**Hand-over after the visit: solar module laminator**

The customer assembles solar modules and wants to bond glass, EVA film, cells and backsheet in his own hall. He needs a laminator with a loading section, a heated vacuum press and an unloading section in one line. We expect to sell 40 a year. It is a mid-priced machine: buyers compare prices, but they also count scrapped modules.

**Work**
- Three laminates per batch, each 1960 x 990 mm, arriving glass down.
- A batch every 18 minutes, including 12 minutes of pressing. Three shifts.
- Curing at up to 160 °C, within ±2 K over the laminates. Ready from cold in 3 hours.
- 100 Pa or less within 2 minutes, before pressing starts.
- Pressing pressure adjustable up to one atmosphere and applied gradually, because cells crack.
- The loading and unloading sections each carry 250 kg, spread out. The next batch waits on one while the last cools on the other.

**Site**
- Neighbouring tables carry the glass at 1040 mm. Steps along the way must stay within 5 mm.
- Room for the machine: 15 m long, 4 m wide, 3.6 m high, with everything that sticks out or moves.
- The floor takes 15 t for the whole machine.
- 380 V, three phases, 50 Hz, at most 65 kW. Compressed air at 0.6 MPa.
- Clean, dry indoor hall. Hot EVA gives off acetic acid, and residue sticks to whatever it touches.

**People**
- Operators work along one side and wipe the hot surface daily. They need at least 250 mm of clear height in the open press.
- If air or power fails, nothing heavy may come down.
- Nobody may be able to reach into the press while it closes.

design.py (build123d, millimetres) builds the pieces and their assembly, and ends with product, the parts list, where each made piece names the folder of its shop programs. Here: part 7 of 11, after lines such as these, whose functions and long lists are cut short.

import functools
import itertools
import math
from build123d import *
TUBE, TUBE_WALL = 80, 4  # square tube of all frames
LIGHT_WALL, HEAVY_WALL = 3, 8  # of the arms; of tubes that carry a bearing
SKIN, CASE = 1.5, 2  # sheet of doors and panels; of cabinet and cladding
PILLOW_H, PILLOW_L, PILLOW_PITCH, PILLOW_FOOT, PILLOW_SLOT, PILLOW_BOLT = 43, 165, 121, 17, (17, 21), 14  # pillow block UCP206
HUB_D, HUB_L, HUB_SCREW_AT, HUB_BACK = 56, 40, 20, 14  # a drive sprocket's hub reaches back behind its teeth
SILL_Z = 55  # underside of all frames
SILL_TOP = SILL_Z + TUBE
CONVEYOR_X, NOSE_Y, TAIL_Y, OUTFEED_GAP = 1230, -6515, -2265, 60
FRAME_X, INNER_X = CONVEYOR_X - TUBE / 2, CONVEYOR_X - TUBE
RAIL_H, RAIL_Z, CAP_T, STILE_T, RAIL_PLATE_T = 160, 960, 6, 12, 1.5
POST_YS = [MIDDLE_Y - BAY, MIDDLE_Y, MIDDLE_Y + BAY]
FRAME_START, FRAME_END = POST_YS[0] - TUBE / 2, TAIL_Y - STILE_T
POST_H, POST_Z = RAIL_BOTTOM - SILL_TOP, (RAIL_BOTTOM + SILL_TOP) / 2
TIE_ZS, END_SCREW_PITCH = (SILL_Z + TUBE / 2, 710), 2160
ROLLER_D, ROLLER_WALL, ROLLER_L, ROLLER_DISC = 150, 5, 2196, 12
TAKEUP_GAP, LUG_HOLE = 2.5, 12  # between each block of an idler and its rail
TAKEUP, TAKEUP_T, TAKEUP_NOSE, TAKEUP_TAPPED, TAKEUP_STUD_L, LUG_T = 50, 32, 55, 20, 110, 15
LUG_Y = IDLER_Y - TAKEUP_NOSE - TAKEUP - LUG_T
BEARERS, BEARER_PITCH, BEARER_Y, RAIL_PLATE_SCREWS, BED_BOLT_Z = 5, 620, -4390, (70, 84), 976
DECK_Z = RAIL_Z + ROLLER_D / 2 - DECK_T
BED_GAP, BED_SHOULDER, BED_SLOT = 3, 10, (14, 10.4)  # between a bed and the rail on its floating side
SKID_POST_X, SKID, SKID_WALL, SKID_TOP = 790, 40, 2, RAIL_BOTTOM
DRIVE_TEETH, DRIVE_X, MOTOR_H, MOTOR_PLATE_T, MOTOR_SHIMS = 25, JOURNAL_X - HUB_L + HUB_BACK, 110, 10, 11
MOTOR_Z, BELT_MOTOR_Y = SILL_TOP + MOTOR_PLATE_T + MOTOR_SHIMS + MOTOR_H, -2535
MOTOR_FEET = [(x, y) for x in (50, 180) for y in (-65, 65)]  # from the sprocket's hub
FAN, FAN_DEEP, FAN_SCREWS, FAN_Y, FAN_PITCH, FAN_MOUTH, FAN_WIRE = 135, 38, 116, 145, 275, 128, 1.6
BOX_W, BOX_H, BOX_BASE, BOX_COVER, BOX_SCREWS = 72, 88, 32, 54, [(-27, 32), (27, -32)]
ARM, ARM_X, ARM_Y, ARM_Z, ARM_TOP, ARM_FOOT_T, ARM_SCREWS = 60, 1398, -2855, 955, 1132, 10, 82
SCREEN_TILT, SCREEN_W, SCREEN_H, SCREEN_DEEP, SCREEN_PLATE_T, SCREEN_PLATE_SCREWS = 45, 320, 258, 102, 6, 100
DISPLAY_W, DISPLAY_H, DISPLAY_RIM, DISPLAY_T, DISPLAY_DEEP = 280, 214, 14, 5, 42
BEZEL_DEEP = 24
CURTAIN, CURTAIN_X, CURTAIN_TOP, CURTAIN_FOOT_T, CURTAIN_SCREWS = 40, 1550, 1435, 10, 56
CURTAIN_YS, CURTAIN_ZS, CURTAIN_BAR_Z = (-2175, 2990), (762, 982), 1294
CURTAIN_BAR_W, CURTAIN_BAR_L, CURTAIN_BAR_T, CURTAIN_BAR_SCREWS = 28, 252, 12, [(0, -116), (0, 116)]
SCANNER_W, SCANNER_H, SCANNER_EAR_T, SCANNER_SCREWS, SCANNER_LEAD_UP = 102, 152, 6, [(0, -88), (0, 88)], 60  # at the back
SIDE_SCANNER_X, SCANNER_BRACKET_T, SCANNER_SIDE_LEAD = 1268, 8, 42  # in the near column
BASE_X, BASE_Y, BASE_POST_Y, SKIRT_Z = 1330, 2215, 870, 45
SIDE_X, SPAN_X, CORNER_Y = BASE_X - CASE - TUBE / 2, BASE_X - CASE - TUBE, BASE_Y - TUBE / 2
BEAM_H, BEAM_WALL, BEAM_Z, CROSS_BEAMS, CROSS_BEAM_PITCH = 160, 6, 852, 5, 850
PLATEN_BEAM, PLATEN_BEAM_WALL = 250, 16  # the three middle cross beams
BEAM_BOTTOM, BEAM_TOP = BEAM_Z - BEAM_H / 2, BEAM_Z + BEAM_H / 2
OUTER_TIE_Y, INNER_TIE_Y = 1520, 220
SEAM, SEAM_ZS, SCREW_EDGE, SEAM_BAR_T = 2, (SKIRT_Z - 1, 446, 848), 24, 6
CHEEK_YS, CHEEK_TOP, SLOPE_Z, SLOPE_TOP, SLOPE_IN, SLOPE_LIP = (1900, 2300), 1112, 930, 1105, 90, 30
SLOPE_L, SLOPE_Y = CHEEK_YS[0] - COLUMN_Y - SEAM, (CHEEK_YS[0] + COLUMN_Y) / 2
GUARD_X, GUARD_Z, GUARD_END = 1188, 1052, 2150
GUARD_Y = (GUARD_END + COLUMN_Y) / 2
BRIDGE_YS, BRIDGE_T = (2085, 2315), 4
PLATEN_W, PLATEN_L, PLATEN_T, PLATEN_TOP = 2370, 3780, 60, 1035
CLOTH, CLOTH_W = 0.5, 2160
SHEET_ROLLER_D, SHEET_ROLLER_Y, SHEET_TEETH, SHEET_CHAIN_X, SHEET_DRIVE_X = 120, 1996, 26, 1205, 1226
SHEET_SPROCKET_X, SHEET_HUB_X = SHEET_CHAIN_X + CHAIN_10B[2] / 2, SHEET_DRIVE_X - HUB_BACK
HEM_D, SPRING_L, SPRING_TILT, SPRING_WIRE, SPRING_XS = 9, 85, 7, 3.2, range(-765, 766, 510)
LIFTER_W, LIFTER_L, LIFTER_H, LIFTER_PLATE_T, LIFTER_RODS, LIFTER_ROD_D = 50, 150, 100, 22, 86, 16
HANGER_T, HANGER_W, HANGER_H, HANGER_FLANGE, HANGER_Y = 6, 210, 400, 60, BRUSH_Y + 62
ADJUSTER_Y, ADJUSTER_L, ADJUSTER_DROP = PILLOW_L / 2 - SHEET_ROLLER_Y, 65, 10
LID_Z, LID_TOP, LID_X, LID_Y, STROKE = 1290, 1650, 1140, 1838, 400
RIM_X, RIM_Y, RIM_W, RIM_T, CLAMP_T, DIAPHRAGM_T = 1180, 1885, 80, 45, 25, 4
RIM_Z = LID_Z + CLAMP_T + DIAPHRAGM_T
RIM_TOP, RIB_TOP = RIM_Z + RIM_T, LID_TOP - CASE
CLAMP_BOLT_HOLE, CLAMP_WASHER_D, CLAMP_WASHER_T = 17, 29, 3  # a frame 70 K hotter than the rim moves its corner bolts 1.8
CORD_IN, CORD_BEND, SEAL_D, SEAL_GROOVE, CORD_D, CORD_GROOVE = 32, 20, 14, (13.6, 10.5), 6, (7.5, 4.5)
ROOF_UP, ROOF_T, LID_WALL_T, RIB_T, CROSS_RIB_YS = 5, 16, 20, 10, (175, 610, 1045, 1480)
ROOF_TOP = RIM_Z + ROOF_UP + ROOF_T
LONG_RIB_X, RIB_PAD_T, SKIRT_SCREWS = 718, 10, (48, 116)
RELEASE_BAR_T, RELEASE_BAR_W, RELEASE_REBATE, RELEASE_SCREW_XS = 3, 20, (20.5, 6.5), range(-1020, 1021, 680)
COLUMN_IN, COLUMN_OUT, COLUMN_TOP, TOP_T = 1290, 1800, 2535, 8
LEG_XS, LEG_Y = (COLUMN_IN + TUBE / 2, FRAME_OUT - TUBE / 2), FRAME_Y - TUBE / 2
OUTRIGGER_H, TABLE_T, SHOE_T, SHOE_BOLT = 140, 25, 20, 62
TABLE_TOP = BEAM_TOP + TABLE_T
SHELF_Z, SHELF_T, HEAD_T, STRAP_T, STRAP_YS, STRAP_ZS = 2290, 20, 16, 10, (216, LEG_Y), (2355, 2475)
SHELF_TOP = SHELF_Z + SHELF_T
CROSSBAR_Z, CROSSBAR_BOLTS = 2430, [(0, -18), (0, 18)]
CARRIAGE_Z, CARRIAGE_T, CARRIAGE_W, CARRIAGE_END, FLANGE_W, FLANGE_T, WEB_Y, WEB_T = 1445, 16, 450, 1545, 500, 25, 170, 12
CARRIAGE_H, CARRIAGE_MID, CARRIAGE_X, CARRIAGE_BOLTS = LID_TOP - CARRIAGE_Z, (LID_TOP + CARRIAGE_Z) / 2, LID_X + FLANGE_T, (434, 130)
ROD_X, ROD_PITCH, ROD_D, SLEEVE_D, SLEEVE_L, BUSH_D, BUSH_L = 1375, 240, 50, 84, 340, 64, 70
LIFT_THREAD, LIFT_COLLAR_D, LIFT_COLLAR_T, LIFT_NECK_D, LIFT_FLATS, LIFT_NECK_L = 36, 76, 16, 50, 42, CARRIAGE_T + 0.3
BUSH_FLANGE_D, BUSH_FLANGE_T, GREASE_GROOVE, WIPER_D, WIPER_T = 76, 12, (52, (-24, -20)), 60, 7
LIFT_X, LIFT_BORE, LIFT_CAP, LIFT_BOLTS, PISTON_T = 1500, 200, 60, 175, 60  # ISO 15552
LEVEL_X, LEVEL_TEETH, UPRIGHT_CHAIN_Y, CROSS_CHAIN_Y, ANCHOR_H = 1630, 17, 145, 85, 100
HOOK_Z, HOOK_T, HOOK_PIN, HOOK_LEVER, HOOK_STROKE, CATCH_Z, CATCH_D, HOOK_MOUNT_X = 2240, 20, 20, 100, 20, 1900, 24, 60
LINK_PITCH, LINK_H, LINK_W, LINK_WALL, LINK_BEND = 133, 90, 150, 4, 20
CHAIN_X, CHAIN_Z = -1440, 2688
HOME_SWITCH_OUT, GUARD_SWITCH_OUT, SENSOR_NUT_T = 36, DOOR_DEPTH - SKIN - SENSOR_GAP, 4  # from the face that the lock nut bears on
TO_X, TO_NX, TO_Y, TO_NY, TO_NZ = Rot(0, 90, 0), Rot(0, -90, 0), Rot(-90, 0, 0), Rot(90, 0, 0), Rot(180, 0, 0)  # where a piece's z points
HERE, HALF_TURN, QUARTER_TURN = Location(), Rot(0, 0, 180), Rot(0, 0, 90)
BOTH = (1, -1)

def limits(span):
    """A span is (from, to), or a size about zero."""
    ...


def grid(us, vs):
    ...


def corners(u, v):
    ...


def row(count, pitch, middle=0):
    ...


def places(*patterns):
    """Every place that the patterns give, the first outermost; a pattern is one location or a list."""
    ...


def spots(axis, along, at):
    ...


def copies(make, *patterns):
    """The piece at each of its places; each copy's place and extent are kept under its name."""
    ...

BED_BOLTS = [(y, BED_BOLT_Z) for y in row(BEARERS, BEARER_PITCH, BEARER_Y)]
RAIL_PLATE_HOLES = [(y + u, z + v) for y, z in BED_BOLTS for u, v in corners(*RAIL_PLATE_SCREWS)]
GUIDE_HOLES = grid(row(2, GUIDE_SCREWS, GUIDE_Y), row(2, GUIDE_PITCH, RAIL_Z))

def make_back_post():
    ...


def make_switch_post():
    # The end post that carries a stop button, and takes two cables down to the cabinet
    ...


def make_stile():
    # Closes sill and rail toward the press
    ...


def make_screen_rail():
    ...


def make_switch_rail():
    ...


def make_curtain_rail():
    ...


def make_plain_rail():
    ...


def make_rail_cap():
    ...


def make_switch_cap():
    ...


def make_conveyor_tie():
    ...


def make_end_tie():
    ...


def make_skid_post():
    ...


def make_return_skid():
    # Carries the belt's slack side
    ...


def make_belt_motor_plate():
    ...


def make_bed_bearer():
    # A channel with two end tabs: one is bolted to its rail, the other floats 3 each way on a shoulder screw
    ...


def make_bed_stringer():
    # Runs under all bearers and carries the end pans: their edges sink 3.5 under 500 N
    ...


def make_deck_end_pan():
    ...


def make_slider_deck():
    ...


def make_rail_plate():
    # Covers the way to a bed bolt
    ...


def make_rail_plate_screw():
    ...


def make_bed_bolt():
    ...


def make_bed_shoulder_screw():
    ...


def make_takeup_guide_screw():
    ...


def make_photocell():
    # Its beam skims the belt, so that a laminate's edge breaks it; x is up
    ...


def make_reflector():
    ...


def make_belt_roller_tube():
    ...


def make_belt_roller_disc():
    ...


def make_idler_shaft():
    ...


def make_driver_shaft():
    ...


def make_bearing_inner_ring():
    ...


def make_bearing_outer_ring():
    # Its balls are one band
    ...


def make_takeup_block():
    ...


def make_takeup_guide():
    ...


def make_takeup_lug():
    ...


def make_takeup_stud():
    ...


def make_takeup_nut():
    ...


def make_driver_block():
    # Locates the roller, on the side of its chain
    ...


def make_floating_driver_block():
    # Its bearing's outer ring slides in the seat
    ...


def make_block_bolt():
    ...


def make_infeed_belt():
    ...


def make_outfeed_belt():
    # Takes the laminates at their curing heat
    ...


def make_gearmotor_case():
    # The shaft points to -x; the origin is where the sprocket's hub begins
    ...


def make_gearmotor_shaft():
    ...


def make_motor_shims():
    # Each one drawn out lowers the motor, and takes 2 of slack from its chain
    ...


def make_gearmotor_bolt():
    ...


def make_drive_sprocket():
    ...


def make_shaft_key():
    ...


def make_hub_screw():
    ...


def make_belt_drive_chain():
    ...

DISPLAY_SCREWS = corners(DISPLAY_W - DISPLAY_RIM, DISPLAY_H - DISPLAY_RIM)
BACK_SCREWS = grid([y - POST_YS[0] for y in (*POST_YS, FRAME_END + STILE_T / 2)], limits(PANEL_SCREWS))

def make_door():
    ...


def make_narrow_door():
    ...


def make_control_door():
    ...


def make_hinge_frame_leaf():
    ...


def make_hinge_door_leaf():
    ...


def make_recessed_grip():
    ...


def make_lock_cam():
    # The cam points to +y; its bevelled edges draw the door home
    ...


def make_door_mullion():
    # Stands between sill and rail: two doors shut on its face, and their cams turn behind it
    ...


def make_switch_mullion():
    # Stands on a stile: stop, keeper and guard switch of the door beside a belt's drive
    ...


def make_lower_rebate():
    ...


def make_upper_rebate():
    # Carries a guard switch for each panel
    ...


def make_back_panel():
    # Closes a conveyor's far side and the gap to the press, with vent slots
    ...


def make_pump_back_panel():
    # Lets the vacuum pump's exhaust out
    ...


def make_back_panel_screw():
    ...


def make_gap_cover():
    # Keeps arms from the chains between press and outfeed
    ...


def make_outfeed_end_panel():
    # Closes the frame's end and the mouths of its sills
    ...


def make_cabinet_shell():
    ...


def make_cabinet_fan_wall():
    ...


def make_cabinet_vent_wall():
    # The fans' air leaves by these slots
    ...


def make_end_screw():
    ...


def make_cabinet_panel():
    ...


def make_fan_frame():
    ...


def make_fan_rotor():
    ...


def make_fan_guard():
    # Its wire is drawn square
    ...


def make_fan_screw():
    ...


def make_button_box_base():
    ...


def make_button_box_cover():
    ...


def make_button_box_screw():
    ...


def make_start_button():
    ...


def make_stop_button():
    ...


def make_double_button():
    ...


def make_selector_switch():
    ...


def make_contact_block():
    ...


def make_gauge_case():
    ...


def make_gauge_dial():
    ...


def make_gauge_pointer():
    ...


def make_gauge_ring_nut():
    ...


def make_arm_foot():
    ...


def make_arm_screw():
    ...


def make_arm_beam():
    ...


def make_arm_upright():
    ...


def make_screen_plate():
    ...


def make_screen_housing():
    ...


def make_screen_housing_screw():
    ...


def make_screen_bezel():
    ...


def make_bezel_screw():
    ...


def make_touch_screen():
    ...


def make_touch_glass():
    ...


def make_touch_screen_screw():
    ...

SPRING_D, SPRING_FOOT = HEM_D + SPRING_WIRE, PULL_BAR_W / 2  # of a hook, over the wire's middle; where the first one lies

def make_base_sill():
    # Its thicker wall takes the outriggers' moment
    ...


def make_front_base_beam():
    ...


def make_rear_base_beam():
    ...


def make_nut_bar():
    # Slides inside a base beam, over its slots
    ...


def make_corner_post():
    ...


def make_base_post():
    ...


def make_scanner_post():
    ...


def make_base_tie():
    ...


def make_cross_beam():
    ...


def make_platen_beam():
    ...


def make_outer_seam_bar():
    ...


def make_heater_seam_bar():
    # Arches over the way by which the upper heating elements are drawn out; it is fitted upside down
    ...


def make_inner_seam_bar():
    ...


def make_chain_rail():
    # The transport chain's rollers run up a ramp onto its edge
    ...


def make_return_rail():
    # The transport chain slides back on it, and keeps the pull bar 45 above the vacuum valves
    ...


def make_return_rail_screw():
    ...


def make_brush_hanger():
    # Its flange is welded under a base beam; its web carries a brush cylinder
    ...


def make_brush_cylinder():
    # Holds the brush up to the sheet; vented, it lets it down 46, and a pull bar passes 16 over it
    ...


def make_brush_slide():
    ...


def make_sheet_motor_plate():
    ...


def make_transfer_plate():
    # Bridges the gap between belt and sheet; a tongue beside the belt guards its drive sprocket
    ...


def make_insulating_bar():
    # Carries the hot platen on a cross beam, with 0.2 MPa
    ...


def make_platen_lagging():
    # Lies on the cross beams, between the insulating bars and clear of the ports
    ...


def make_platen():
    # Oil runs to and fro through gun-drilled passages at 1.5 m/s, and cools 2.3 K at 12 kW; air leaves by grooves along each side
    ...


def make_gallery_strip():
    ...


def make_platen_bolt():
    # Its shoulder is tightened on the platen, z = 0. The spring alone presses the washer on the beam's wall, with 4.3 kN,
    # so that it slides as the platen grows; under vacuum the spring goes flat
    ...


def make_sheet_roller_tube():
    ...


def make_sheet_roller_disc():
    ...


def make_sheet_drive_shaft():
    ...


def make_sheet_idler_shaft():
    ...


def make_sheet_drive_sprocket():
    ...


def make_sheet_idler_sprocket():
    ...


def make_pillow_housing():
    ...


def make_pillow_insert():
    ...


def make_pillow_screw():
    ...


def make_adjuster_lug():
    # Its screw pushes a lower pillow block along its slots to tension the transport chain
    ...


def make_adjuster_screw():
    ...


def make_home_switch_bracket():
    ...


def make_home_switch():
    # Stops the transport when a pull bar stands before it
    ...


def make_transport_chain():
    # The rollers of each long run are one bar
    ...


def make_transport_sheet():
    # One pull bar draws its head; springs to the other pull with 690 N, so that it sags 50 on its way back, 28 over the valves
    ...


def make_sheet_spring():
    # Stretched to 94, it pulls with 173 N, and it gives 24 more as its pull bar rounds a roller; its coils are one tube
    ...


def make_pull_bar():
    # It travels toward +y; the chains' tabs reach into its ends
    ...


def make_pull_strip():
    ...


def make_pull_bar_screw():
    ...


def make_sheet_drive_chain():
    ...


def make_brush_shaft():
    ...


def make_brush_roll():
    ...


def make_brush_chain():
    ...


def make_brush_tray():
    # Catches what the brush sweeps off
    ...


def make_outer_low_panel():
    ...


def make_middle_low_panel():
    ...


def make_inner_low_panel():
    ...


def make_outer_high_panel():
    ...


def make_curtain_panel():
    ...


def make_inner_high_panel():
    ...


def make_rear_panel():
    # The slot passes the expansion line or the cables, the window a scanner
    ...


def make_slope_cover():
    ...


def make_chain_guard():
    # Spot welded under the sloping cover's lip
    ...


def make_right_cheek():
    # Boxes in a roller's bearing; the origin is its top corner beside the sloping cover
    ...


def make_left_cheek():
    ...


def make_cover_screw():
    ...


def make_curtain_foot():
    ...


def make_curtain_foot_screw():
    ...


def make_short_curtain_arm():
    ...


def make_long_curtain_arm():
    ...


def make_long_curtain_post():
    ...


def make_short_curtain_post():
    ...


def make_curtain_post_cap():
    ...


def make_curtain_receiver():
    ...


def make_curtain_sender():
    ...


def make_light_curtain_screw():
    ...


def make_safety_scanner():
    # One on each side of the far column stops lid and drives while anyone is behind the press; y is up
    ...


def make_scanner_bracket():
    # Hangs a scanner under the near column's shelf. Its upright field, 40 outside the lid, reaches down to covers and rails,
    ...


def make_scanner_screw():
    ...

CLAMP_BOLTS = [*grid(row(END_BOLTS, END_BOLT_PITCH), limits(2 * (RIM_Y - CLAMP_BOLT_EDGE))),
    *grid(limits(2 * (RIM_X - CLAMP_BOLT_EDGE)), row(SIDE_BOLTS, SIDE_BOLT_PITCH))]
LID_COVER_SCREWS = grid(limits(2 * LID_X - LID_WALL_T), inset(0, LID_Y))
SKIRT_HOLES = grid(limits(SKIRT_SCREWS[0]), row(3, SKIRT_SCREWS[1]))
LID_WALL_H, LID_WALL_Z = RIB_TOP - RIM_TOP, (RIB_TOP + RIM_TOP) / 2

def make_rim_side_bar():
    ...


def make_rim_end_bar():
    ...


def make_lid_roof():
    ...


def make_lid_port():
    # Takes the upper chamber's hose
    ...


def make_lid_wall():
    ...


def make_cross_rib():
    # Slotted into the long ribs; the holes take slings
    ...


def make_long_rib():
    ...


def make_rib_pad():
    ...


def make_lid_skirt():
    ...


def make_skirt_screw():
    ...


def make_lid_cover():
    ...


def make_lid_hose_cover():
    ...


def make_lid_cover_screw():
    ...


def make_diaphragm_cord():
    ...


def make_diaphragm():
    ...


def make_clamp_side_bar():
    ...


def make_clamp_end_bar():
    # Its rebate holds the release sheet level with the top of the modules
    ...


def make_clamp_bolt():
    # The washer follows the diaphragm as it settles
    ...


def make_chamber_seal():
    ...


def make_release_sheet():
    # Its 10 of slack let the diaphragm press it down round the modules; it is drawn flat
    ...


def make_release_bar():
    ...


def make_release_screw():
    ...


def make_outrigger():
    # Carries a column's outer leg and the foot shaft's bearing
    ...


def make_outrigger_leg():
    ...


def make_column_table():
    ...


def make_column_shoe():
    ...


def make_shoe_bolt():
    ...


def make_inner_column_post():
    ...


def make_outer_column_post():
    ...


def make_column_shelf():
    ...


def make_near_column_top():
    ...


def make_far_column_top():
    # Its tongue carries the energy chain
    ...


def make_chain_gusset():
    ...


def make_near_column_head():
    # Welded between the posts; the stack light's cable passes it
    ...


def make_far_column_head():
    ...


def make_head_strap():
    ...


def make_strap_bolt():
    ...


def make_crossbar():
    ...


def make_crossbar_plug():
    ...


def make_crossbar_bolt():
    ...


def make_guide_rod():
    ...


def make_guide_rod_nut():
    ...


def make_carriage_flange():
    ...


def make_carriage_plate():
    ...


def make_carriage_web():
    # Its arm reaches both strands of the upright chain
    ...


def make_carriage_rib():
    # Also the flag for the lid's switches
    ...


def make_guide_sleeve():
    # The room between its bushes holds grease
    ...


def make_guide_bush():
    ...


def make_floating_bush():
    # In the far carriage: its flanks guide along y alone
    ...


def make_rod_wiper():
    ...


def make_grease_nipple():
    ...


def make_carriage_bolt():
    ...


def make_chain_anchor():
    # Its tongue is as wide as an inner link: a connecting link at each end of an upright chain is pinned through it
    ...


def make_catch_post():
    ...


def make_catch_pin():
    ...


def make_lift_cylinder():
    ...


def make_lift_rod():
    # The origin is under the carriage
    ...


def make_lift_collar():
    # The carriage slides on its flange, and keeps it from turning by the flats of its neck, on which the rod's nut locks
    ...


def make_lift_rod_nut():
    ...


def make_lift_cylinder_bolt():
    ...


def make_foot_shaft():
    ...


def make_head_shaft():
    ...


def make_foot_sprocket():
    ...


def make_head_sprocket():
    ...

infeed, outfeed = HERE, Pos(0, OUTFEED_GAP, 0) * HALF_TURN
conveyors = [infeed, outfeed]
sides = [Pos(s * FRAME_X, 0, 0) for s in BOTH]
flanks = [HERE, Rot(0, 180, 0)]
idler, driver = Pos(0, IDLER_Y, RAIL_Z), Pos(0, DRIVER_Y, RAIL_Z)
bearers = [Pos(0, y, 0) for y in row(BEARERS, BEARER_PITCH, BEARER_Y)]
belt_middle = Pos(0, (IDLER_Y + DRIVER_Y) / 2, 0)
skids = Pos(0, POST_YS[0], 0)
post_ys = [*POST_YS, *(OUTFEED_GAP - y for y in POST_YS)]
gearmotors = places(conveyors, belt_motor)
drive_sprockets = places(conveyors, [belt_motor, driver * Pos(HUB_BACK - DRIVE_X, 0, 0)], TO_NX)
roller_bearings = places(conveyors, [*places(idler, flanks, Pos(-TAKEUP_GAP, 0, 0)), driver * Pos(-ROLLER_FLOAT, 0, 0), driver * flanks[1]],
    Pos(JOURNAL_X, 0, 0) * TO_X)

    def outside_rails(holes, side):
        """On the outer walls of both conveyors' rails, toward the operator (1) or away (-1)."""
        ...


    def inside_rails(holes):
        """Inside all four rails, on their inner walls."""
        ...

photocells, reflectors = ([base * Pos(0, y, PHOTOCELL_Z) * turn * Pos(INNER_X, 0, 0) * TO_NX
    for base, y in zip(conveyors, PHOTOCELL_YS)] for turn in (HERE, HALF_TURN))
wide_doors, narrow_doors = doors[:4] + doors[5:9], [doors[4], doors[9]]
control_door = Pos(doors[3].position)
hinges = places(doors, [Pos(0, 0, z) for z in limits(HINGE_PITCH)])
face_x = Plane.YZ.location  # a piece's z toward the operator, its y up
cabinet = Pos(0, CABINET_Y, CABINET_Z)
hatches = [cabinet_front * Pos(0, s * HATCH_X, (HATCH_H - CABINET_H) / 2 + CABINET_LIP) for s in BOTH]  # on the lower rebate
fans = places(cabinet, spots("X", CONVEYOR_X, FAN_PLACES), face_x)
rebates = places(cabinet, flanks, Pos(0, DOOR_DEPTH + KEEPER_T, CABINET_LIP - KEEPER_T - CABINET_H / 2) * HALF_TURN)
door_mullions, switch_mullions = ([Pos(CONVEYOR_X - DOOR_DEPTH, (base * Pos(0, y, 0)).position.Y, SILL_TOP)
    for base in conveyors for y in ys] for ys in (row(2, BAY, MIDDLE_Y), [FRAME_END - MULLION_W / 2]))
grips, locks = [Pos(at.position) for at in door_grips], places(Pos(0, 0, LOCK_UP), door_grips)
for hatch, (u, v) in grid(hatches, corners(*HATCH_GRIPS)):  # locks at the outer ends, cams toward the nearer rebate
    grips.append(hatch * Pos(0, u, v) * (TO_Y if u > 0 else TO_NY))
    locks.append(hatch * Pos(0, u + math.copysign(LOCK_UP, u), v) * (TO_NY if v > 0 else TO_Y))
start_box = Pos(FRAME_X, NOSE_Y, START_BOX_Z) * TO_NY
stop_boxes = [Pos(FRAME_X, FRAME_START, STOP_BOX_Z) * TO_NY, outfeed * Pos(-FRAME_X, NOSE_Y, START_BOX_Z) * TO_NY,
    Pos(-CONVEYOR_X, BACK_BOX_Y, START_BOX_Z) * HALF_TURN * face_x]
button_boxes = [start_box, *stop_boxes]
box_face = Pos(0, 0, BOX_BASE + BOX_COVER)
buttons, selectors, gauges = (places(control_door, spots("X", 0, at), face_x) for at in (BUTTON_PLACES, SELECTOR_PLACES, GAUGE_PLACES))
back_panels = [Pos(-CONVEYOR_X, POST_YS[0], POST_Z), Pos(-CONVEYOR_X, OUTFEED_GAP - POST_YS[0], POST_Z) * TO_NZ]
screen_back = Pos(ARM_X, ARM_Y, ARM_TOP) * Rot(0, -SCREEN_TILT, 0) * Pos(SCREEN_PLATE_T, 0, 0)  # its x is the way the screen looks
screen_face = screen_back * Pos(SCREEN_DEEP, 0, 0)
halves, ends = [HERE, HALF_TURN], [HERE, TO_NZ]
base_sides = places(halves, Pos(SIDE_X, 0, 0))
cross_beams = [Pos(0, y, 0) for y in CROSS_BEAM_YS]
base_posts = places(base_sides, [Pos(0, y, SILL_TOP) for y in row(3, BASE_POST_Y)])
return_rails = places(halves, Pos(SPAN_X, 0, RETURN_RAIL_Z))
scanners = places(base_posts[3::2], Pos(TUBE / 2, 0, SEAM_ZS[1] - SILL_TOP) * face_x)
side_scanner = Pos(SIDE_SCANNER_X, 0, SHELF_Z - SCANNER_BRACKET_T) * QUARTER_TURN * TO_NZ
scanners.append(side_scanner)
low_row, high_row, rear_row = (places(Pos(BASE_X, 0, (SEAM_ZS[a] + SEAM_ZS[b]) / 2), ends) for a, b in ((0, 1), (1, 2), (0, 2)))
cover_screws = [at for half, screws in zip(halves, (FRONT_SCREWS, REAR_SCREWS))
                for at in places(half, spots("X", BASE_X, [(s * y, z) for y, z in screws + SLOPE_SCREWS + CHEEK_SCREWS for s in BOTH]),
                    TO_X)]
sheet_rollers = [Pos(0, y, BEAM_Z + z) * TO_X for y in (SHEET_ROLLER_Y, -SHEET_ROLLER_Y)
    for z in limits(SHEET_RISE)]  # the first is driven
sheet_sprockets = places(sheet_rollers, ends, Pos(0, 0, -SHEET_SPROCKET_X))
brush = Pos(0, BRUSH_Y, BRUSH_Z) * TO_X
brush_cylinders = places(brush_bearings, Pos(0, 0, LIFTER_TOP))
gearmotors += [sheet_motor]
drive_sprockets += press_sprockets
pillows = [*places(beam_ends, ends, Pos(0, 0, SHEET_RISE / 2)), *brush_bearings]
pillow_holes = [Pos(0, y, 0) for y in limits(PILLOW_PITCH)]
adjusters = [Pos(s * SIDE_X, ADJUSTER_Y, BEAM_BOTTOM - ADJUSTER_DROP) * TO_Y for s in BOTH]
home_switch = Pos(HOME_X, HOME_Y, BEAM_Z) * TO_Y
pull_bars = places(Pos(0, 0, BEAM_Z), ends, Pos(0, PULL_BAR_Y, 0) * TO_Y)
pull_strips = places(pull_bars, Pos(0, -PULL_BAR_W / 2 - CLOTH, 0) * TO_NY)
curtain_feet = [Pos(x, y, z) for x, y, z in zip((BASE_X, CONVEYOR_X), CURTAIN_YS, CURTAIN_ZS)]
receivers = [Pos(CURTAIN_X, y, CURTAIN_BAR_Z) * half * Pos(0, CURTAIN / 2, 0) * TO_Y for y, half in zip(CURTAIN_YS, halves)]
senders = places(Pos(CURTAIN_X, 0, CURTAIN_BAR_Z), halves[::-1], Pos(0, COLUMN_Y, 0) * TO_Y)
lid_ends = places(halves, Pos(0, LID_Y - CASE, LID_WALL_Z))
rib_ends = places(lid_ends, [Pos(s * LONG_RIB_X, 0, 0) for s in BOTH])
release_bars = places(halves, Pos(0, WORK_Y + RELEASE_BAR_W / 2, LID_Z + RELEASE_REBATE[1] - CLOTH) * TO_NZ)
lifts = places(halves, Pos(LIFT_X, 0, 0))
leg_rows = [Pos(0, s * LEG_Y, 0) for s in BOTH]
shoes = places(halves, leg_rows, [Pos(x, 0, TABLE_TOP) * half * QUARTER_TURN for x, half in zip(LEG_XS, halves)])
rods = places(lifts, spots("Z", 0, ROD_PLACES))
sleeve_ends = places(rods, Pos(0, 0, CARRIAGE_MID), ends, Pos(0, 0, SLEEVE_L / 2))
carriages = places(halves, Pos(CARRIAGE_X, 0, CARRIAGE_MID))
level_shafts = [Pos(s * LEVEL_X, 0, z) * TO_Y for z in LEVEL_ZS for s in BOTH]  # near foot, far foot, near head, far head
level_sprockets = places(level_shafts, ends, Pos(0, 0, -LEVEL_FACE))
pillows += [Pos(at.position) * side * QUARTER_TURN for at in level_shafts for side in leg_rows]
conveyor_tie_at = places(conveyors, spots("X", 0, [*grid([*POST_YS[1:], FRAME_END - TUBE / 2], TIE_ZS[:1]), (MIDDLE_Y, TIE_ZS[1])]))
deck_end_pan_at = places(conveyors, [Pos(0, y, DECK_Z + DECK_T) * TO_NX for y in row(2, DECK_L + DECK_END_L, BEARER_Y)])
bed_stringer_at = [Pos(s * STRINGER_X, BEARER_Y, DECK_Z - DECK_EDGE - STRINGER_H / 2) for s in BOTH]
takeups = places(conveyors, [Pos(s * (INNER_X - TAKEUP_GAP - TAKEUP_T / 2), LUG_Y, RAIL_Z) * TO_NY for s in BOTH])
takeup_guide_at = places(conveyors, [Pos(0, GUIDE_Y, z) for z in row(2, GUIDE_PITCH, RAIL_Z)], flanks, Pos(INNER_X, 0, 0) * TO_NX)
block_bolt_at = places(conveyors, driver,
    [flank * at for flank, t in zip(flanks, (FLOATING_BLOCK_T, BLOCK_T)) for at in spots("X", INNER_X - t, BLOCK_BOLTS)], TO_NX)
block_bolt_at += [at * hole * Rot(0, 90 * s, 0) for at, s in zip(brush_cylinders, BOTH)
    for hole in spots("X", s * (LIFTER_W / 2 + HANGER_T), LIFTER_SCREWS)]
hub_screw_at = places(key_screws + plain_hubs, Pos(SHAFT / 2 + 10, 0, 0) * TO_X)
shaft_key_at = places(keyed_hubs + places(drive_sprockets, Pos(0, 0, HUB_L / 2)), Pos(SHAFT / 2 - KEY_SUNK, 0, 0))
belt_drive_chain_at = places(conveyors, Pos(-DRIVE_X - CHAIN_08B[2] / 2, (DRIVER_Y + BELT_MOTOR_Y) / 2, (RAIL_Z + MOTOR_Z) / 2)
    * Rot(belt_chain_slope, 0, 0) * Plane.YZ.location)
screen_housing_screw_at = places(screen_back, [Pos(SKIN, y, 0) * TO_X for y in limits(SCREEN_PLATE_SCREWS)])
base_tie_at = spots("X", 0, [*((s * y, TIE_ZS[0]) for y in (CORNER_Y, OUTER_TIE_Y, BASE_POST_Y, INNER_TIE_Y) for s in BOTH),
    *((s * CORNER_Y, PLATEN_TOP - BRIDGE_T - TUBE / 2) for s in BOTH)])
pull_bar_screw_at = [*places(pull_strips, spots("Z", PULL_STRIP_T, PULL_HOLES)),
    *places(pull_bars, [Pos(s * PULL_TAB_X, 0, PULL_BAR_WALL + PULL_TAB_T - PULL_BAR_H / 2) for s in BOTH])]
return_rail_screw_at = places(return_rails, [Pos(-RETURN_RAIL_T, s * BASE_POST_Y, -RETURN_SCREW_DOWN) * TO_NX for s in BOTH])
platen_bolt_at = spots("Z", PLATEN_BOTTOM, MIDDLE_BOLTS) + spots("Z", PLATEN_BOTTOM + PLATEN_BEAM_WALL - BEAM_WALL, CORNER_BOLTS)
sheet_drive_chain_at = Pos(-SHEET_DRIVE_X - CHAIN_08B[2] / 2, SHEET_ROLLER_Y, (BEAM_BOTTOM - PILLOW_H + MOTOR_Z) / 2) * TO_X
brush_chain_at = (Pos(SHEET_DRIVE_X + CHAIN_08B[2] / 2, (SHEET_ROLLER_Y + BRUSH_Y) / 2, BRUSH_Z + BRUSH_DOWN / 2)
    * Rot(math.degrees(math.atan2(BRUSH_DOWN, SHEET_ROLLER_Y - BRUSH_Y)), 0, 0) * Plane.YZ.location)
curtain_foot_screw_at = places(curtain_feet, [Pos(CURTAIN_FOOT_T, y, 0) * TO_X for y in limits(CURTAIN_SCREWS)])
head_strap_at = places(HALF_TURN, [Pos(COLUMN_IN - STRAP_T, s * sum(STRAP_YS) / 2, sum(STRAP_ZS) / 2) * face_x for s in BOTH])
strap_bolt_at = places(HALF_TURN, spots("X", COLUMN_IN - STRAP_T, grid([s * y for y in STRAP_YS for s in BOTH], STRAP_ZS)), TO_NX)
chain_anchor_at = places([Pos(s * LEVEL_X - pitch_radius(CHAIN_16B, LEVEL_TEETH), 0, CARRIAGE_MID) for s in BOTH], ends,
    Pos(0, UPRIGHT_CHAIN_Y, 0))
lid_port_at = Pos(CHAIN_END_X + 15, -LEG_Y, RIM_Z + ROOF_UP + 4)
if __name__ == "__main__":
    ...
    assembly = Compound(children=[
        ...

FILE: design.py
        *copies(make_back_post, [Pos(-FRAME_X, y, POST_Z) for y in post_ys]),  # Back post
        *copies(make_switch_post, Pos(FRAME_X, POST_YS[0], POST_Z)),  # Switch post
        *copies(make_stile, [Pos(at.position) for at in places(conveyors, sides, Pos(0, FRAME_END + STILE_T / 2, POST_Z))]),  # Stile
        *copies(make_screen_rail, Pos(FRAME_X, NOSE_Y, RAIL_Z)),  # Screen rail
        *copies(make_switch_rail, Pos(-FRAME_X, NOSE_Y, RAIL_Z)),  # Switch rail
        *copies(make_curtain_rail, outfeed * Pos(-FRAME_X, NOSE_Y, RAIL_Z)),  # Curtain rail
        *copies(make_plain_rail, outfeed * Pos(FRAME_X, NOSE_Y, RAIL_Z)),  # Plain rail
        *copies(make_rail_cap, [infeed * sides[1], outfeed * sides[0]], Pos(0, NOSE_Y + CAP_T, RAIL_Z) * TO_NY),  # Rail cap
        *copies(make_switch_cap, [infeed * sides[0], outfeed * sides[1]], Pos(0, NOSE_Y + CAP_T, RAIL_Z) * TO_NY),  # Switch cap
        *copies(make_conveyor_tie, conveyor_tie_at),  # Conveyor tie
        *copies(make_end_tie, conveyors, [Pos(0, POST_YS[0], z) for z in TIE_ZS]),  # End tie
        *copies(make_skid_post, conveyors, skids, [Pos(s * SKID_POST_X, 0, TIE_ZS[1] + TUBE / 2) for s in BOTH]),  # Skid post
        *copies(make_return_skid, conveyors, skids, Pos(0, 0, SKID_TOP - SKID / 2)),  # Return skid
        *copies(make_belt_motor_plate, conveyors, Pos(HUB_BACK - DRIVE_X, BELT_MOTOR_Y, SILL_TOP)),  # Belt motor plate
        *copies(make_bed_bearer, conveyors, bearers, Pos(BED_GAP / 2, 0, DECK_Z)),  # Bed bearer

        *copies(make_bed_stringer, conveyors, bed_stringer_at),  # Bed stringer
        *copies(make_deck_end_pan, deck_end_pan_at),  # Deck end pan
        *copies(make_slider_deck, conveyors, Pos(0, BEARER_Y, DECK_Z)),  # Slider deck
        *copies(make_rail_plate, outside_rails(BED_BOLTS, 1)[:BEARERS]),  # Rail plate
        *copies(make_rail_plate_screw, spots("X", CONVEYOR_X + RAIL_PLATE_T, RAIL_PLATE_HOLES), TO_X),  # Rail plate screw

        *copies(make_bed_bolt, conveyors, spots("X", INNER_X + TUBE_WALL, BED_BOLTS), TO_X),  # Bed bolt
        *copies(make_bed_shoulder_screw, conveyors, spots("X", -INNER_X, BED_BOLTS), TO_X),  # Bed shoulder screw

        *copies(make_takeup_guide_screw, inside_rails(GUIDE_HOLES)),  # Takeup guide screw
        *copies(make_photocell, photocells),
        *copies(make_reflector, reflectors),  # Reflector
        *copies(make_belt_roller_tube, conveyors, [idler, driver], TO_X),  # Belt roller tube
        *copies(make_belt_roller_disc, conveyors, [idler, driver], flanks, Pos(ROLLER_L / 2 - ROLLER_DISC, 0, 0) * TO_NX),  # Belt roller disc
        *copies(make_idler_shaft, conveyors, idler * TO_NX),  # Idler shaft
        *copies(make_driver_shaft, conveyors, driver * TO_NX),  # Driver shaft
        *copies(make_bearing_inner_ring, roller_bearings),  # Bearing inner ring
        *copies(make_bearing_outer_ring, roller_bearings),  # Bearing outer ring
        *copies(make_takeup_block, conveyors, idler, flanks, Pos(INNER_X - TAKEUP_GAP, 0, 0)),  # Takeup block

        *copies(make_takeup_guide, takeup_guide_at),  # Takeup guide
        *copies(make_takeup_lug, conveyors, Pos(0, LUG_Y, RAIL_Z), flanks, Pos(INNER_X, 0, 0)),  # Takeup lug
        *copies(make_takeup_stud, takeups, Pos(0, 0, 4 - LUG_T - TAKEUP - TAKEUP_TAPPED)),  # Takeup stud
        *copies(make_takeup_nut, takeups),  # Takeup nut
        *copies(make_driver_block, conveyors, driver, flanks[1], Pos(INNER_X, 0, 0)),  # Driver block
        *copies(make_floating_driver_block, conveyors, driver, Pos(INNER_X, 0, 0)),  # Floating driver block
        *copies(make_block_bolt, block_bolt_at),  # Block bolt
        *copies(make_infeed_belt, infeed * belt_middle * Pos(0, 0, RAIL_Z)),  # Infeed belt
        *copies(make_outfeed_belt, outfeed * belt_middle * Pos(0, 0, RAIL_Z)),  # Outfeed belt
        *copies(make_gearmotor_case, gearmotors),  # Gearmotor case
        *copies(make_gearmotor_shaft, gearmotors, TO_NX),  # Gearmotor shaft
        *copies(make_motor_shims, gearmotors, Pos(0, 0, -MOTOR_H)),  # Motor shims
        *copies(make_gearmotor_bolt, gearmotors, spots("Z", 18 - MOTOR_H, MOTOR_FEET)),  # Gearmotor bolt
        *copies(make_drive_sprocket, drive_sprockets),  # Drive sprocket

        *copies(make_shaft_key, shaft_key_at),  # Shaft key
        *copies(make_hub_screw, hub_screw_at),  # Hub screw
        *copies(make_belt_drive_chain, belt_drive_chain_at),  # Belt drive chain
        *copies(make_door, wide_doors[:3] + wide_doors[4:]),  # Door
        *copies(make_narrow_door, narrow_doors),  # Narrow door
        *copies(make_control_door, control_door),  # Control door

        *copies(make_hinge_frame_leaf, hinges),  # Hinge frame leaf
        *copies(make_hinge_door_leaf, hinges),  # Hinge door leaf
        *copies(make_recessed_grip, grips),  # Recessed grip
        *copies(make_lock_cam, locks),  # Lock cam
        *copies(make_door_mullion, door_mullions),  # Door mullion
        *copies(make_switch_mullion, switch_mullions),  # Switch mullion
        *copies(make_lower_rebate, rebates[0]),  # Lower rebate
        *copies(make_upper_rebate, rebates[1]),  # Upper rebate
        *copies(make_back_panel, back_panels[0]),  # Back panel
        *copies(make_pump_back_panel, back_panels[1]),  # Pump back panel
        *copies(make_back_panel_screw, back_panels, spots("X", -SKIN, BACK_SCREWS), TO_NX),  # Back panel screw
        *copies(make_gap_cover, Pos(CONVEYOR_X, OUTFEED_GAP - TAIL_Y, POST_Z)),  # Gap cover
        *copies(make_outfeed_end_panel, outfeed * Pos(0, FRAME_START, sum(TIE_ZS) / 2)),  # Outfeed end panel
        *copies(make_cabinet_shell, cabinet),  # Cabinet shell
        *copies(make_cabinet_fan_wall, cabinet * Pos(CONVEYOR_X, 0, 0)),  # Cabinet fan wall
        *copies(make_cabinet_vent_wall, cabinet * flanks[1] * Pos(CONVEYOR_X, 0, 0)),  # Cabinet vent wall
        *copies(make_end_screw, conveyors, spots("Y", FRAME_START - CASE, grid(limits(END_SCREW_PITCH), TIE_ZS)), TO_NY),  # End screw
        *copies(make_cabinet_panel, hatches),  # Cabinet panel
        *copies(make_fan_frame, fans, Pos(0, 0, -CASE)),  # Fan frame
        *copies(make_fan_rotor, fans, Pos(0, 0, -CASE)),  # Fan rotor
        *copies(make_fan_guard, fans),  # Fan guard
        *copies(make_fan_screw, fans, spots("Z", FAN_WIRE, corners(FAN_SCREWS, FAN_SCREWS))),  # Fan screw
        *copies(make_button_box_base, button_boxes),  # Button box base
        *copies(make_button_box_cover, button_boxes, box_face),  # Button box cover
        *copies(make_button_box_screw, button_boxes, spots("Z", BOX_BASE + 12, BOX_SCREWS)),  # Button box screw
        *copies(make_start_button, start_box * box_face),  # Start button
        *copies(make_stop_button, [buttons[0], *places(stop_boxes, box_face)]),  # Stop button
        *copies(make_double_button, buttons[1:]),  # Double button
        *copies(make_selector_switch, selectors),  # Selector switch
        *copies(make_contact_block, [*buttons, *selectors, *places(button_boxes, box_face)], Pos(0, 0, -SKIN)),  # Contact block
        *copies(make_gauge_case, gauges),  # Gauge case
        *copies(make_gauge_dial, gauges, Pos(0, 0, 3)),  # Gauge dial
        *copies(make_gauge_pointer, gauges, Pos(0, 0, 4) * Rot(0, 0, -45)),  # Gauge pointer
        *copies(make_gauge_ring_nut, gauges, Pos(0, 0, -SKIN - 8)),  # Gauge ring nut
        *copies(make_arm_foot, Pos(CONVEYOR_X, ARM_Y, ARM_Z) * face_x),  # Arm foot
        *copies(make_arm_screw, [Pos(CONVEYOR_X + ARM_FOOT_T, y, ARM_Z) * TO_X for y in row(2, ARM_SCREWS, ARM_Y)]),  # Arm screw
        *copies(make_arm_beam, Pos(CONVEYOR_X + ARM_FOOT_T, ARM_Y, ARM_Z) * TO_X),  # Arm beam
        *copies(make_arm_upright, Pos(ARM_X, ARM_Y, ARM_Z)),  # Arm upright
        *copies(make_screen_plate, screen_back * Pos(-SCREEN_PLATE_T, 0, 0) * face_x),  # Screen plate
        *copies(make_screen_housing, screen_back * HALF_TURN),  # Screen housing
        *copies(make_screen_housing_screw, screen_housing_screw_at),  # Screen housing screw
        *copies(make_screen_bezel, screen_face),  # Screen bezel
        *copies(make_bezel_screw, screen_face, [HERE, TO_NZ], Pos(10 - BEZEL_DEEP, SCREEN_W / 2 + SKIN, 0) * TO_Y),  # Bezel screw
        *copies(make_touch_screen, screen_face),  # Touch screen
        *copies(make_touch_glass, screen_face * Pos(DISPLAY_T - 2, 0, 0) * face_x),  # Touch glass
        *copies(make_touch_screen_screw, screen_face, spots("X", -SKIN, DISPLAY_SCREWS), TO_NX),  # Touch screen screw
        *copies(make_base_sill, base_sides, Pos(0, 0, TIE_ZS[0])),  # Base sill
        *copies(make_front_base_beam, base_sides[0] * Pos(0, 0, BEAM_Z)),  # Front base beam
        *copies(make_rear_base_beam, base_sides[1] * Pos(0, 0, BEAM_Z)),  # Rear base beam
        *copies(make_nut_bar, [Pos(s * SIDE_X, -SHEET_ROLLER_Y, BEAM_BOTTOM + HEAVY_WALL) for s in BOTH]),  # Nut bar
        *copies(make_corner_post, base_sides, [Pos(0, s * CORNER_Y, SILL_Z) for s in BOTH]),  # Corner post
        *copies(make_base_post, base_posts[:3] + base_posts[4:5]),  # Base post
        *copies(make_scanner_post, base_posts[3::2]),  # Scanner post
        *copies(make_base_tie, base_tie_at),  # Base tie
        *copies(make_cross_beam, cross_beams[::4], Pos(0, 0, BEAM_Z)),  # Cross beam
        *copies(make_platen_beam, cross_beams[1:-1], Pos(0, 0, BEAM_TOP - PLATEN_BEAM / 2)),  # Platen beam
        *copies(make_outer_seam_bar, Pos(SIDE_X, 0, SEAM_ZS[1])),  # Outer seam bar
        *copies(make_heater_seam_bar, Pos(SIDE_X, 0, SEAM_ZS[1]) * TO_NZ),  # Heater seam bar
        *copies(make_inner_seam_bar, Pos(SIDE_X, 0, SEAM_ZS[1]), ends),  # Inner seam bar
        *copies(make_chain_rail, [Pos(s * SHEET_CHAIN_X, 0, BEAM_TOP) for s in BOTH]),  # Chain rail
        *copies(make_return_rail, return_rails),  # Return rail
        *copies(make_return_rail_screw, return_rail_screw_at),  # Return rail screw
        *copies(make_brush_hanger, Pos(0, HANGER_Y, BEAM_BOTTOM), halves, Pos(SIDE_X + LIFTER_W / 2, 0, 0)),  # Brush hanger
        *copies(make_brush_cylinder, brush_cylinders),  # Brush cylinder
        *copies(make_brush_slide, brush_cylinders),  # Brush slide

        *copies(make_sheet_motor_plate, Pos(-SHEET_HUB_X, SHEET_ROLLER_Y, SILL_TOP)),  # Sheet motor plate
        *copies(make_transfer_plate, halves, Pos(0, 0, PLATEN_TOP - BRIDGE_T)),  # Transfer plate
        *copies(make_insulating_bar, cross_beams, Pos(0, 0, BEAM_TOP)),  # Insulating bar
        *copies(make_platen_lagging, cross_beams[:-1], Pos(0, CROSS_BEAM_PITCH / 2, BEAM_TOP)),  # Platen lagging
        *copies(make_platen, Pos(0, 0, PLATEN_TOP - PLATEN_T / 2)),  # Platen
        *copies(make_gallery_strip, halves, Pos(0, PLATEN_L / 2, PLATEN_TOP - PLATEN_T / 2) * TO_NY),  # Gallery strip

        *copies(make_platen_bolt, platen_bolt_at, TO_NZ),  # Platen bolt


        *copies(make_sheet_roller_tube, sheet_rollers),  # Sheet roller tube
        *copies(make_sheet_roller_disc, sheet_rollers, ends, Pos(0, 0, 5 - ROLLER_L / 2)),  # Sheet roller disc
        *copies(make_sheet_drive_shaft, sheet_rollers[0]),  # Sheet drive shaft
        *copies(make_sheet_idler_shaft, sheet_rollers[1:]),  # Sheet idler shaft
        *copies(make_sheet_drive_sprocket, sheet_sprockets[:2]),  # Sheet drive sprocket
        *copies(make_sheet_idler_sprocket, sheet_sprockets[2:]),  # Sheet idler sprocket
        *copies(make_pillow_housing, pillows),  # Pillow housing
        *copies(make_pillow_insert, pillows),  # Pillow insert
        *copies(make_pillow_screw, pillows, pillow_holes, Pos(0, 0, PILLOW_FOOT - PILLOW_H)),  # Pillow screw
        *copies(make_adjuster_lug, adjusters, Pos(0, 0, 15)),  # Adjuster lug
        *copies(make_adjuster_screw, adjusters, Pos(0, 0, ADJUSTER_L)),  # Adjuster screw
        *copies(make_home_switch_bracket, home_switch * Pos(0, 0, -HOME_SWITCH_OUT)),  # Home switch bracket
        *copies(make_home_switch, home_switch),  # Home switch
        *copies(make_transport_chain, halves, Pos(-SHEET_CHAIN_X, 0, BEAM_Z) * Plane.YZ.location),  # Transport chain
        *copies(make_transport_sheet, Pos(0, 0, BEAM_Z), ends),  # Transport sheet
        *copies(make_pull_bar, pull_bars),  # Pull bar
        *copies(make_pull_strip, pull_strips),  # Pull strip
        *copies(make_pull_bar_screw, pull_bar_screw_at),  # Pull bar screw
        *copies(make_sheet_spring, pull_bars, [Pos(x, SPRING_FOOT, 0) for x in SPRING_XS], Rot(-SPRING_TILT, 0, 0)),  # Sheet spring
        *copies(make_sheet_drive_chain, sheet_drive_chain_at),  # Sheet drive chain
        *copies(make_brush_shaft, brush),  # Brush shaft
        *copies(make_brush_roll, brush),  # Brush roll
        *copies(make_brush_chain, brush_chain_at),  # Brush chain
        *copies(make_brush_tray, Pos(70, (CORNER_Y + OUTER_TIE_Y) / 2, SILL_TOP) * TO_X),  # Brush tray
        *copies(make_outer_low_panel, low_row),  # Outer low panel
        *copies(make_middle_low_panel, low_row),  # Middle low panel
        *copies(make_inner_low_panel, low_row),  # Inner low panel
        *copies(make_outer_high_panel, high_row[0]),  # Outer high panel
        *copies(make_curtain_panel, high_row[1]),  # Curtain panel
        *copies(make_inner_high_panel, high_row),  # Inner high panel
        *copies(make_rear_panel, HALF_TURN, rear_row),  # Rear panel
        *copies(make_slope_cover, halves, [Pos(BASE_X, s * SLOPE_Y, SLOPE_Z) for s in BOTH]),  # Slope cover
        *copies(make_chain_guard, halves, [Pos(GUARD_X, s * GUARD_Y, SLOPE_TOP - CASE) for s in BOTH]),  # Chain guard
        *copies(make_right_cheek, halves, Pos(BASE_X, CHEEK_YS[0], CHEEK_TOP)),  # Right cheek
        *copies(make_left_cheek, halves, Pos(BASE_X, -CHEEK_YS[0], CHEEK_TOP)),  # Left cheek
        *copies(make_cover_screw, cover_screws),  # Cover screw
        *copies(make_curtain_foot, curtain_feet, Plane.YZ.location),  # Curtain foot
        *copies(make_curtain_foot_screw, curtain_foot_screw_at),  # Curtain foot screw
        *copies(make_short_curtain_arm, curtain_feet[0] * Pos(CURTAIN_FOOT_T, 0, 0) * TO_X),  # Short curtain arm
        *copies(make_long_curtain_arm, curtain_feet[1] * Pos(CURTAIN_FOOT_T, 0, 0) * TO_X),  # Long curtain arm
        *copies(make_long_curtain_post, Pos(CURTAIN_X, CURTAIN_YS[0], CURTAIN_ZS[0])),  # Long curtain post
        *copies(make_short_curtain_post, Pos(CURTAIN_X, CURTAIN_YS[1], CURTAIN_ZS[1])),  # Short curtain post
        *copies(make_curtain_post_cap, [Pos(CURTAIN_X, y, CURTAIN_TOP) for y in CURTAIN_YS]),  # Curtain post cap
        *copies(make_curtain_receiver, receivers),  # Curtain receiver
        *copies(make_curtain_sender, senders),  # Curtain sender
        *copies(make_light_curtain_screw, receivers, spots("Z", CURTAIN_BAR_T, CURTAIN_BAR_SCREWS)),  # Light curtain screw
        *copies(make_safety_scanner, scanners),  # Safety scanner
        *copies(make_scanner_screw, scanners, spots("Z", SCANNER_EAR_T, SCANNER_SCREWS)),  # Scanner screw
        *copies(make_scanner_bracket, side_scanner * Pos(0, 0, -SCANNER_BRACKET_T)),  # Scanner bracket
        *copies(make_rim_side_bar, halves, Pos(RIM_X - RIM_W / 2, 0, RIM_Z)),  # Rim side bar
        *copies(make_rim_end_bar, halves, Pos(0, RIM_Y - RIM_W / 2, RIM_Z)),  # Rim end bar
        *copies(make_lid_roof, Pos(0, 0, RIM_Z + ROOF_UP)),  # Lid roof
        *copies(make_lid_port, lid_port_at),  # Lid port
        *copies(make_lid_wall, halves, Pos(LID_X, 0, LID_WALL_Z)),  # Lid wall
        *copies(make_cross_rib, [Pos(0, s * y, ROOF_TOP) for y in CROSS_RIB_YS for s in BOTH]),  # Cross rib
        *copies(make_long_rib, [Pos(s * LONG_RIB_X, 0, ROOF_TOP) for s in BOTH]),  # Long rib
        *copies(make_rib_pad, rib_ends, TO_NY),  # Rib pad
        *copies(make_lid_skirt, lid_ends, TO_Y),  # Lid skirt
        *copies(make_skirt_screw, rib_ends, TO_Y, spots("Z", CASE, SKIRT_HOLES)),  # Skirt screw
        *copies(make_lid_cover, Pos(0, 0, RIB_TOP)),  # Lid cover
        *copies(make_lid_hose_cover, HALF_TURN * Pos(0, 0, RIB_TOP)),  # Lid hose cover
        *copies(make_lid_cover_screw, halves, spots("Z", LID_TOP, LID_COVER_SCREWS)),  # Lid cover screw
        *copies(make_diaphragm_cord, Pos(0, 0, RIM_Z + CORD_GROOVE[1] - CORD_D / 2)),  # Diaphragm cord
        *copies(make_diaphragm, Pos(0, 0, LID_Z + CLAMP_T)),  # Diaphragm
        *copies(make_clamp_side_bar, halves, Pos(RIM_X - RIM_W / 2, 0, LID_Z)),  # Clamp side bar
        *copies(make_clamp_end_bar, halves, Pos(0, RIM_Y - RIM_W / 2, LID_Z)),  # Clamp end bar
        *copies(make_clamp_bolt, spots("Z", RIM_TOP + CLAMP_WASHER_T, CLAMP_BOLTS)),  # Clamp bolt
        *copies(make_chamber_seal, Pos(0, 0, LID_Z + SEAL_GROOVE[1] - SEAL_D / 2)),  # Chamber seal
        *copies(make_release_sheet, Pos(0, 0, LID_Z + RELEASE_REBATE[1] - CLOTH)),  # Release sheet
        *copies(make_release_bar, release_bars),  # Release bar
        *copies(make_release_screw, release_bars, [Pos(x, 0, RELEASE_BAR_T) for x in RELEASE_SCREW_XS]),  # Release screw
        *copies(make_outrigger, halves, leg_rows, Pos(LEVEL_X, 0, SILL_Z + OUTRIGGER_H / 2)),  # Outrigger
        *copies(make_outrigger_leg, halves, leg_rows, Pos(LEG_XS[1], 0, SILL_Z + OUTRIGGER_H)),  # Outrigger leg
        *copies(make_column_table, lifts, Pos(0, 0, BEAM_TOP)),  # Column table
        *copies(make_column_shoe, shoes),  # Column shoe
        *copies(make_shoe_bolt, shoes, Pos(0, -SHOE_BOLT, SHOE_T)),  # Shoe bolt
        *copies(make_inner_column_post, halves, leg_rows, Pos(LEG_XS[0], 0, TABLE_TOP + SHOE_T)),  # Inner column post
        *copies(make_outer_column_post, halves, leg_rows, Pos(LEG_XS[1], 0, TABLE_TOP + SHOE_T)),  # Outer column post
        *copies(make_column_shelf, lifts, Pos(0, 0, SHELF_Z)),  # Column shelf
        *copies(make_near_column_top, lifts[0] * Pos(0, 0, COLUMN_TOP)),  # Near column top
        *copies(make_far_column_top, lifts[1] * Pos(0, 0, COLUMN_TOP)),  # Far column top
        *copies(make_chain_gusset, Pos(CHAIN_X, -LEG_Y - LINK_W / 2 - TOP_T - 2, COLUMN_TOP)),  # Chain gusset
        *copies(make_near_column_head, Pos(COLUMN_IN, 0, SHELF_TOP)),  # Near column head
        *copies(make_far_column_head, HALF_TURN * Pos(COLUMN_IN, 0, SHELF_TOP)),  # Far column head
        *copies(make_head_strap, head_strap_at),  # Head strap
        *copies(make_strap_bolt, strap_bolt_at),  # Strap bolt
        *copies(make_crossbar, Pos(0, 0, CROSSBAR_Z)),  # Crossbar
        *copies(make_crossbar_plug, halves, Pos(COLUMN_IN, 0, CROSSBAR_Z) * TO_NX),  # Crossbar plug
        *copies(make_crossbar_bolt, halves, Pos(0, 0, CROSSBAR_Z), spots("X", COLUMN_IN + HEAD_T, CROSSBAR_BOLTS), TO_X),  # Crossbar bolt
        *copies(make_guide_rod, rods, Pos(0, 0, TABLE_TOP)),  # Guide rod
        *copies(make_guide_rod_nut, rods, Pos(0, 0, SHELF_TOP)),  # Guide rod nut
        *copies(make_carriage_flange, carriages, Pos(-FLANGE_T, 0, 0) * Plane.YZ.location),  # Carriage flange
        *copies(make_carriage_plate, lifts, [Pos(0, 0, z) for z in (CARRIAGE_Z, LID_TOP - CARRIAGE_T)]),  # Carriage plate
        *copies(make_carriage_web, carriages, ends, Pos(0, WEB_Y, 0)),  # Carriage web
        *copies(make_carriage_rib, carriages, ends, Pos(0, WEB_Y + WEB_T, 0)),  # Carriage rib
        *copies(make_guide_sleeve, rods, Pos(0, 0, CARRIAGE_MID)),  # Guide sleeve
        *copies(make_guide_bush, sleeve_ends[:4]),  # Guide bush
        *copies(make_floating_bush, sleeve_ends[4:]),  # Floating bush
        *copies(make_rod_wiper, sleeve_ends[:4], Pos(0, 0, BUSH_FLANGE_T - WIPER_T)),  # Rod wiper
        *copies(make_grease_nipple, rods, Pos(SLEEVE_D / 2, 0, CARRIAGE_MID) * TO_X),  # Grease nipple
        *copies(make_carriage_bolt, carriages, spots("X", 0, corners(*CARRIAGE_BOLTS)), TO_X),  # Carriage bolt
        *copies(make_chain_anchor, chain_anchor_at),  # Chain anchor
        *copies(make_catch_post, lifts, halves, Pos(0, 24, LID_TOP)),  # Catch post
        *copies(make_catch_pin, lifts, Pos(0, 0, CATCH_Z) * TO_Y),  # Catch pin
        *copies(make_lift_cylinder, lifts, Pos(0, 0, BEAM_TOP)),  # Lift cylinder
        *copies(make_lift_rod, lifts, Pos(0, 0, CARRIAGE_Z)),  # Lift rod
        *copies(make_lift_collar, lifts, Pos(0, 0, CARRIAGE_Z)),  # Lift collar
        *copies(make_lift_rod_nut, lifts, Pos(0, 0, CARRIAGE_Z + LIFT_NECK_L)),  # Lift rod nut

        *copies(make_lift_cylinder_bolt, lifts, spots("Z", TABLE_TOP, corners(LIFT_BOLTS, LIFT_BOLTS))),  # Lift cylinder bolt
        *copies(make_foot_shaft, level_shafts[:2]),  # Foot shaft
        *copies(make_head_shaft, level_shafts[2:]),  # Head shaft
        *copies(make_foot_sprocket, level_sprockets[:4]),  # Foot sprocket
        *copies(make_head_sprocket, level_sprockets[4:]),  # Head sprocket
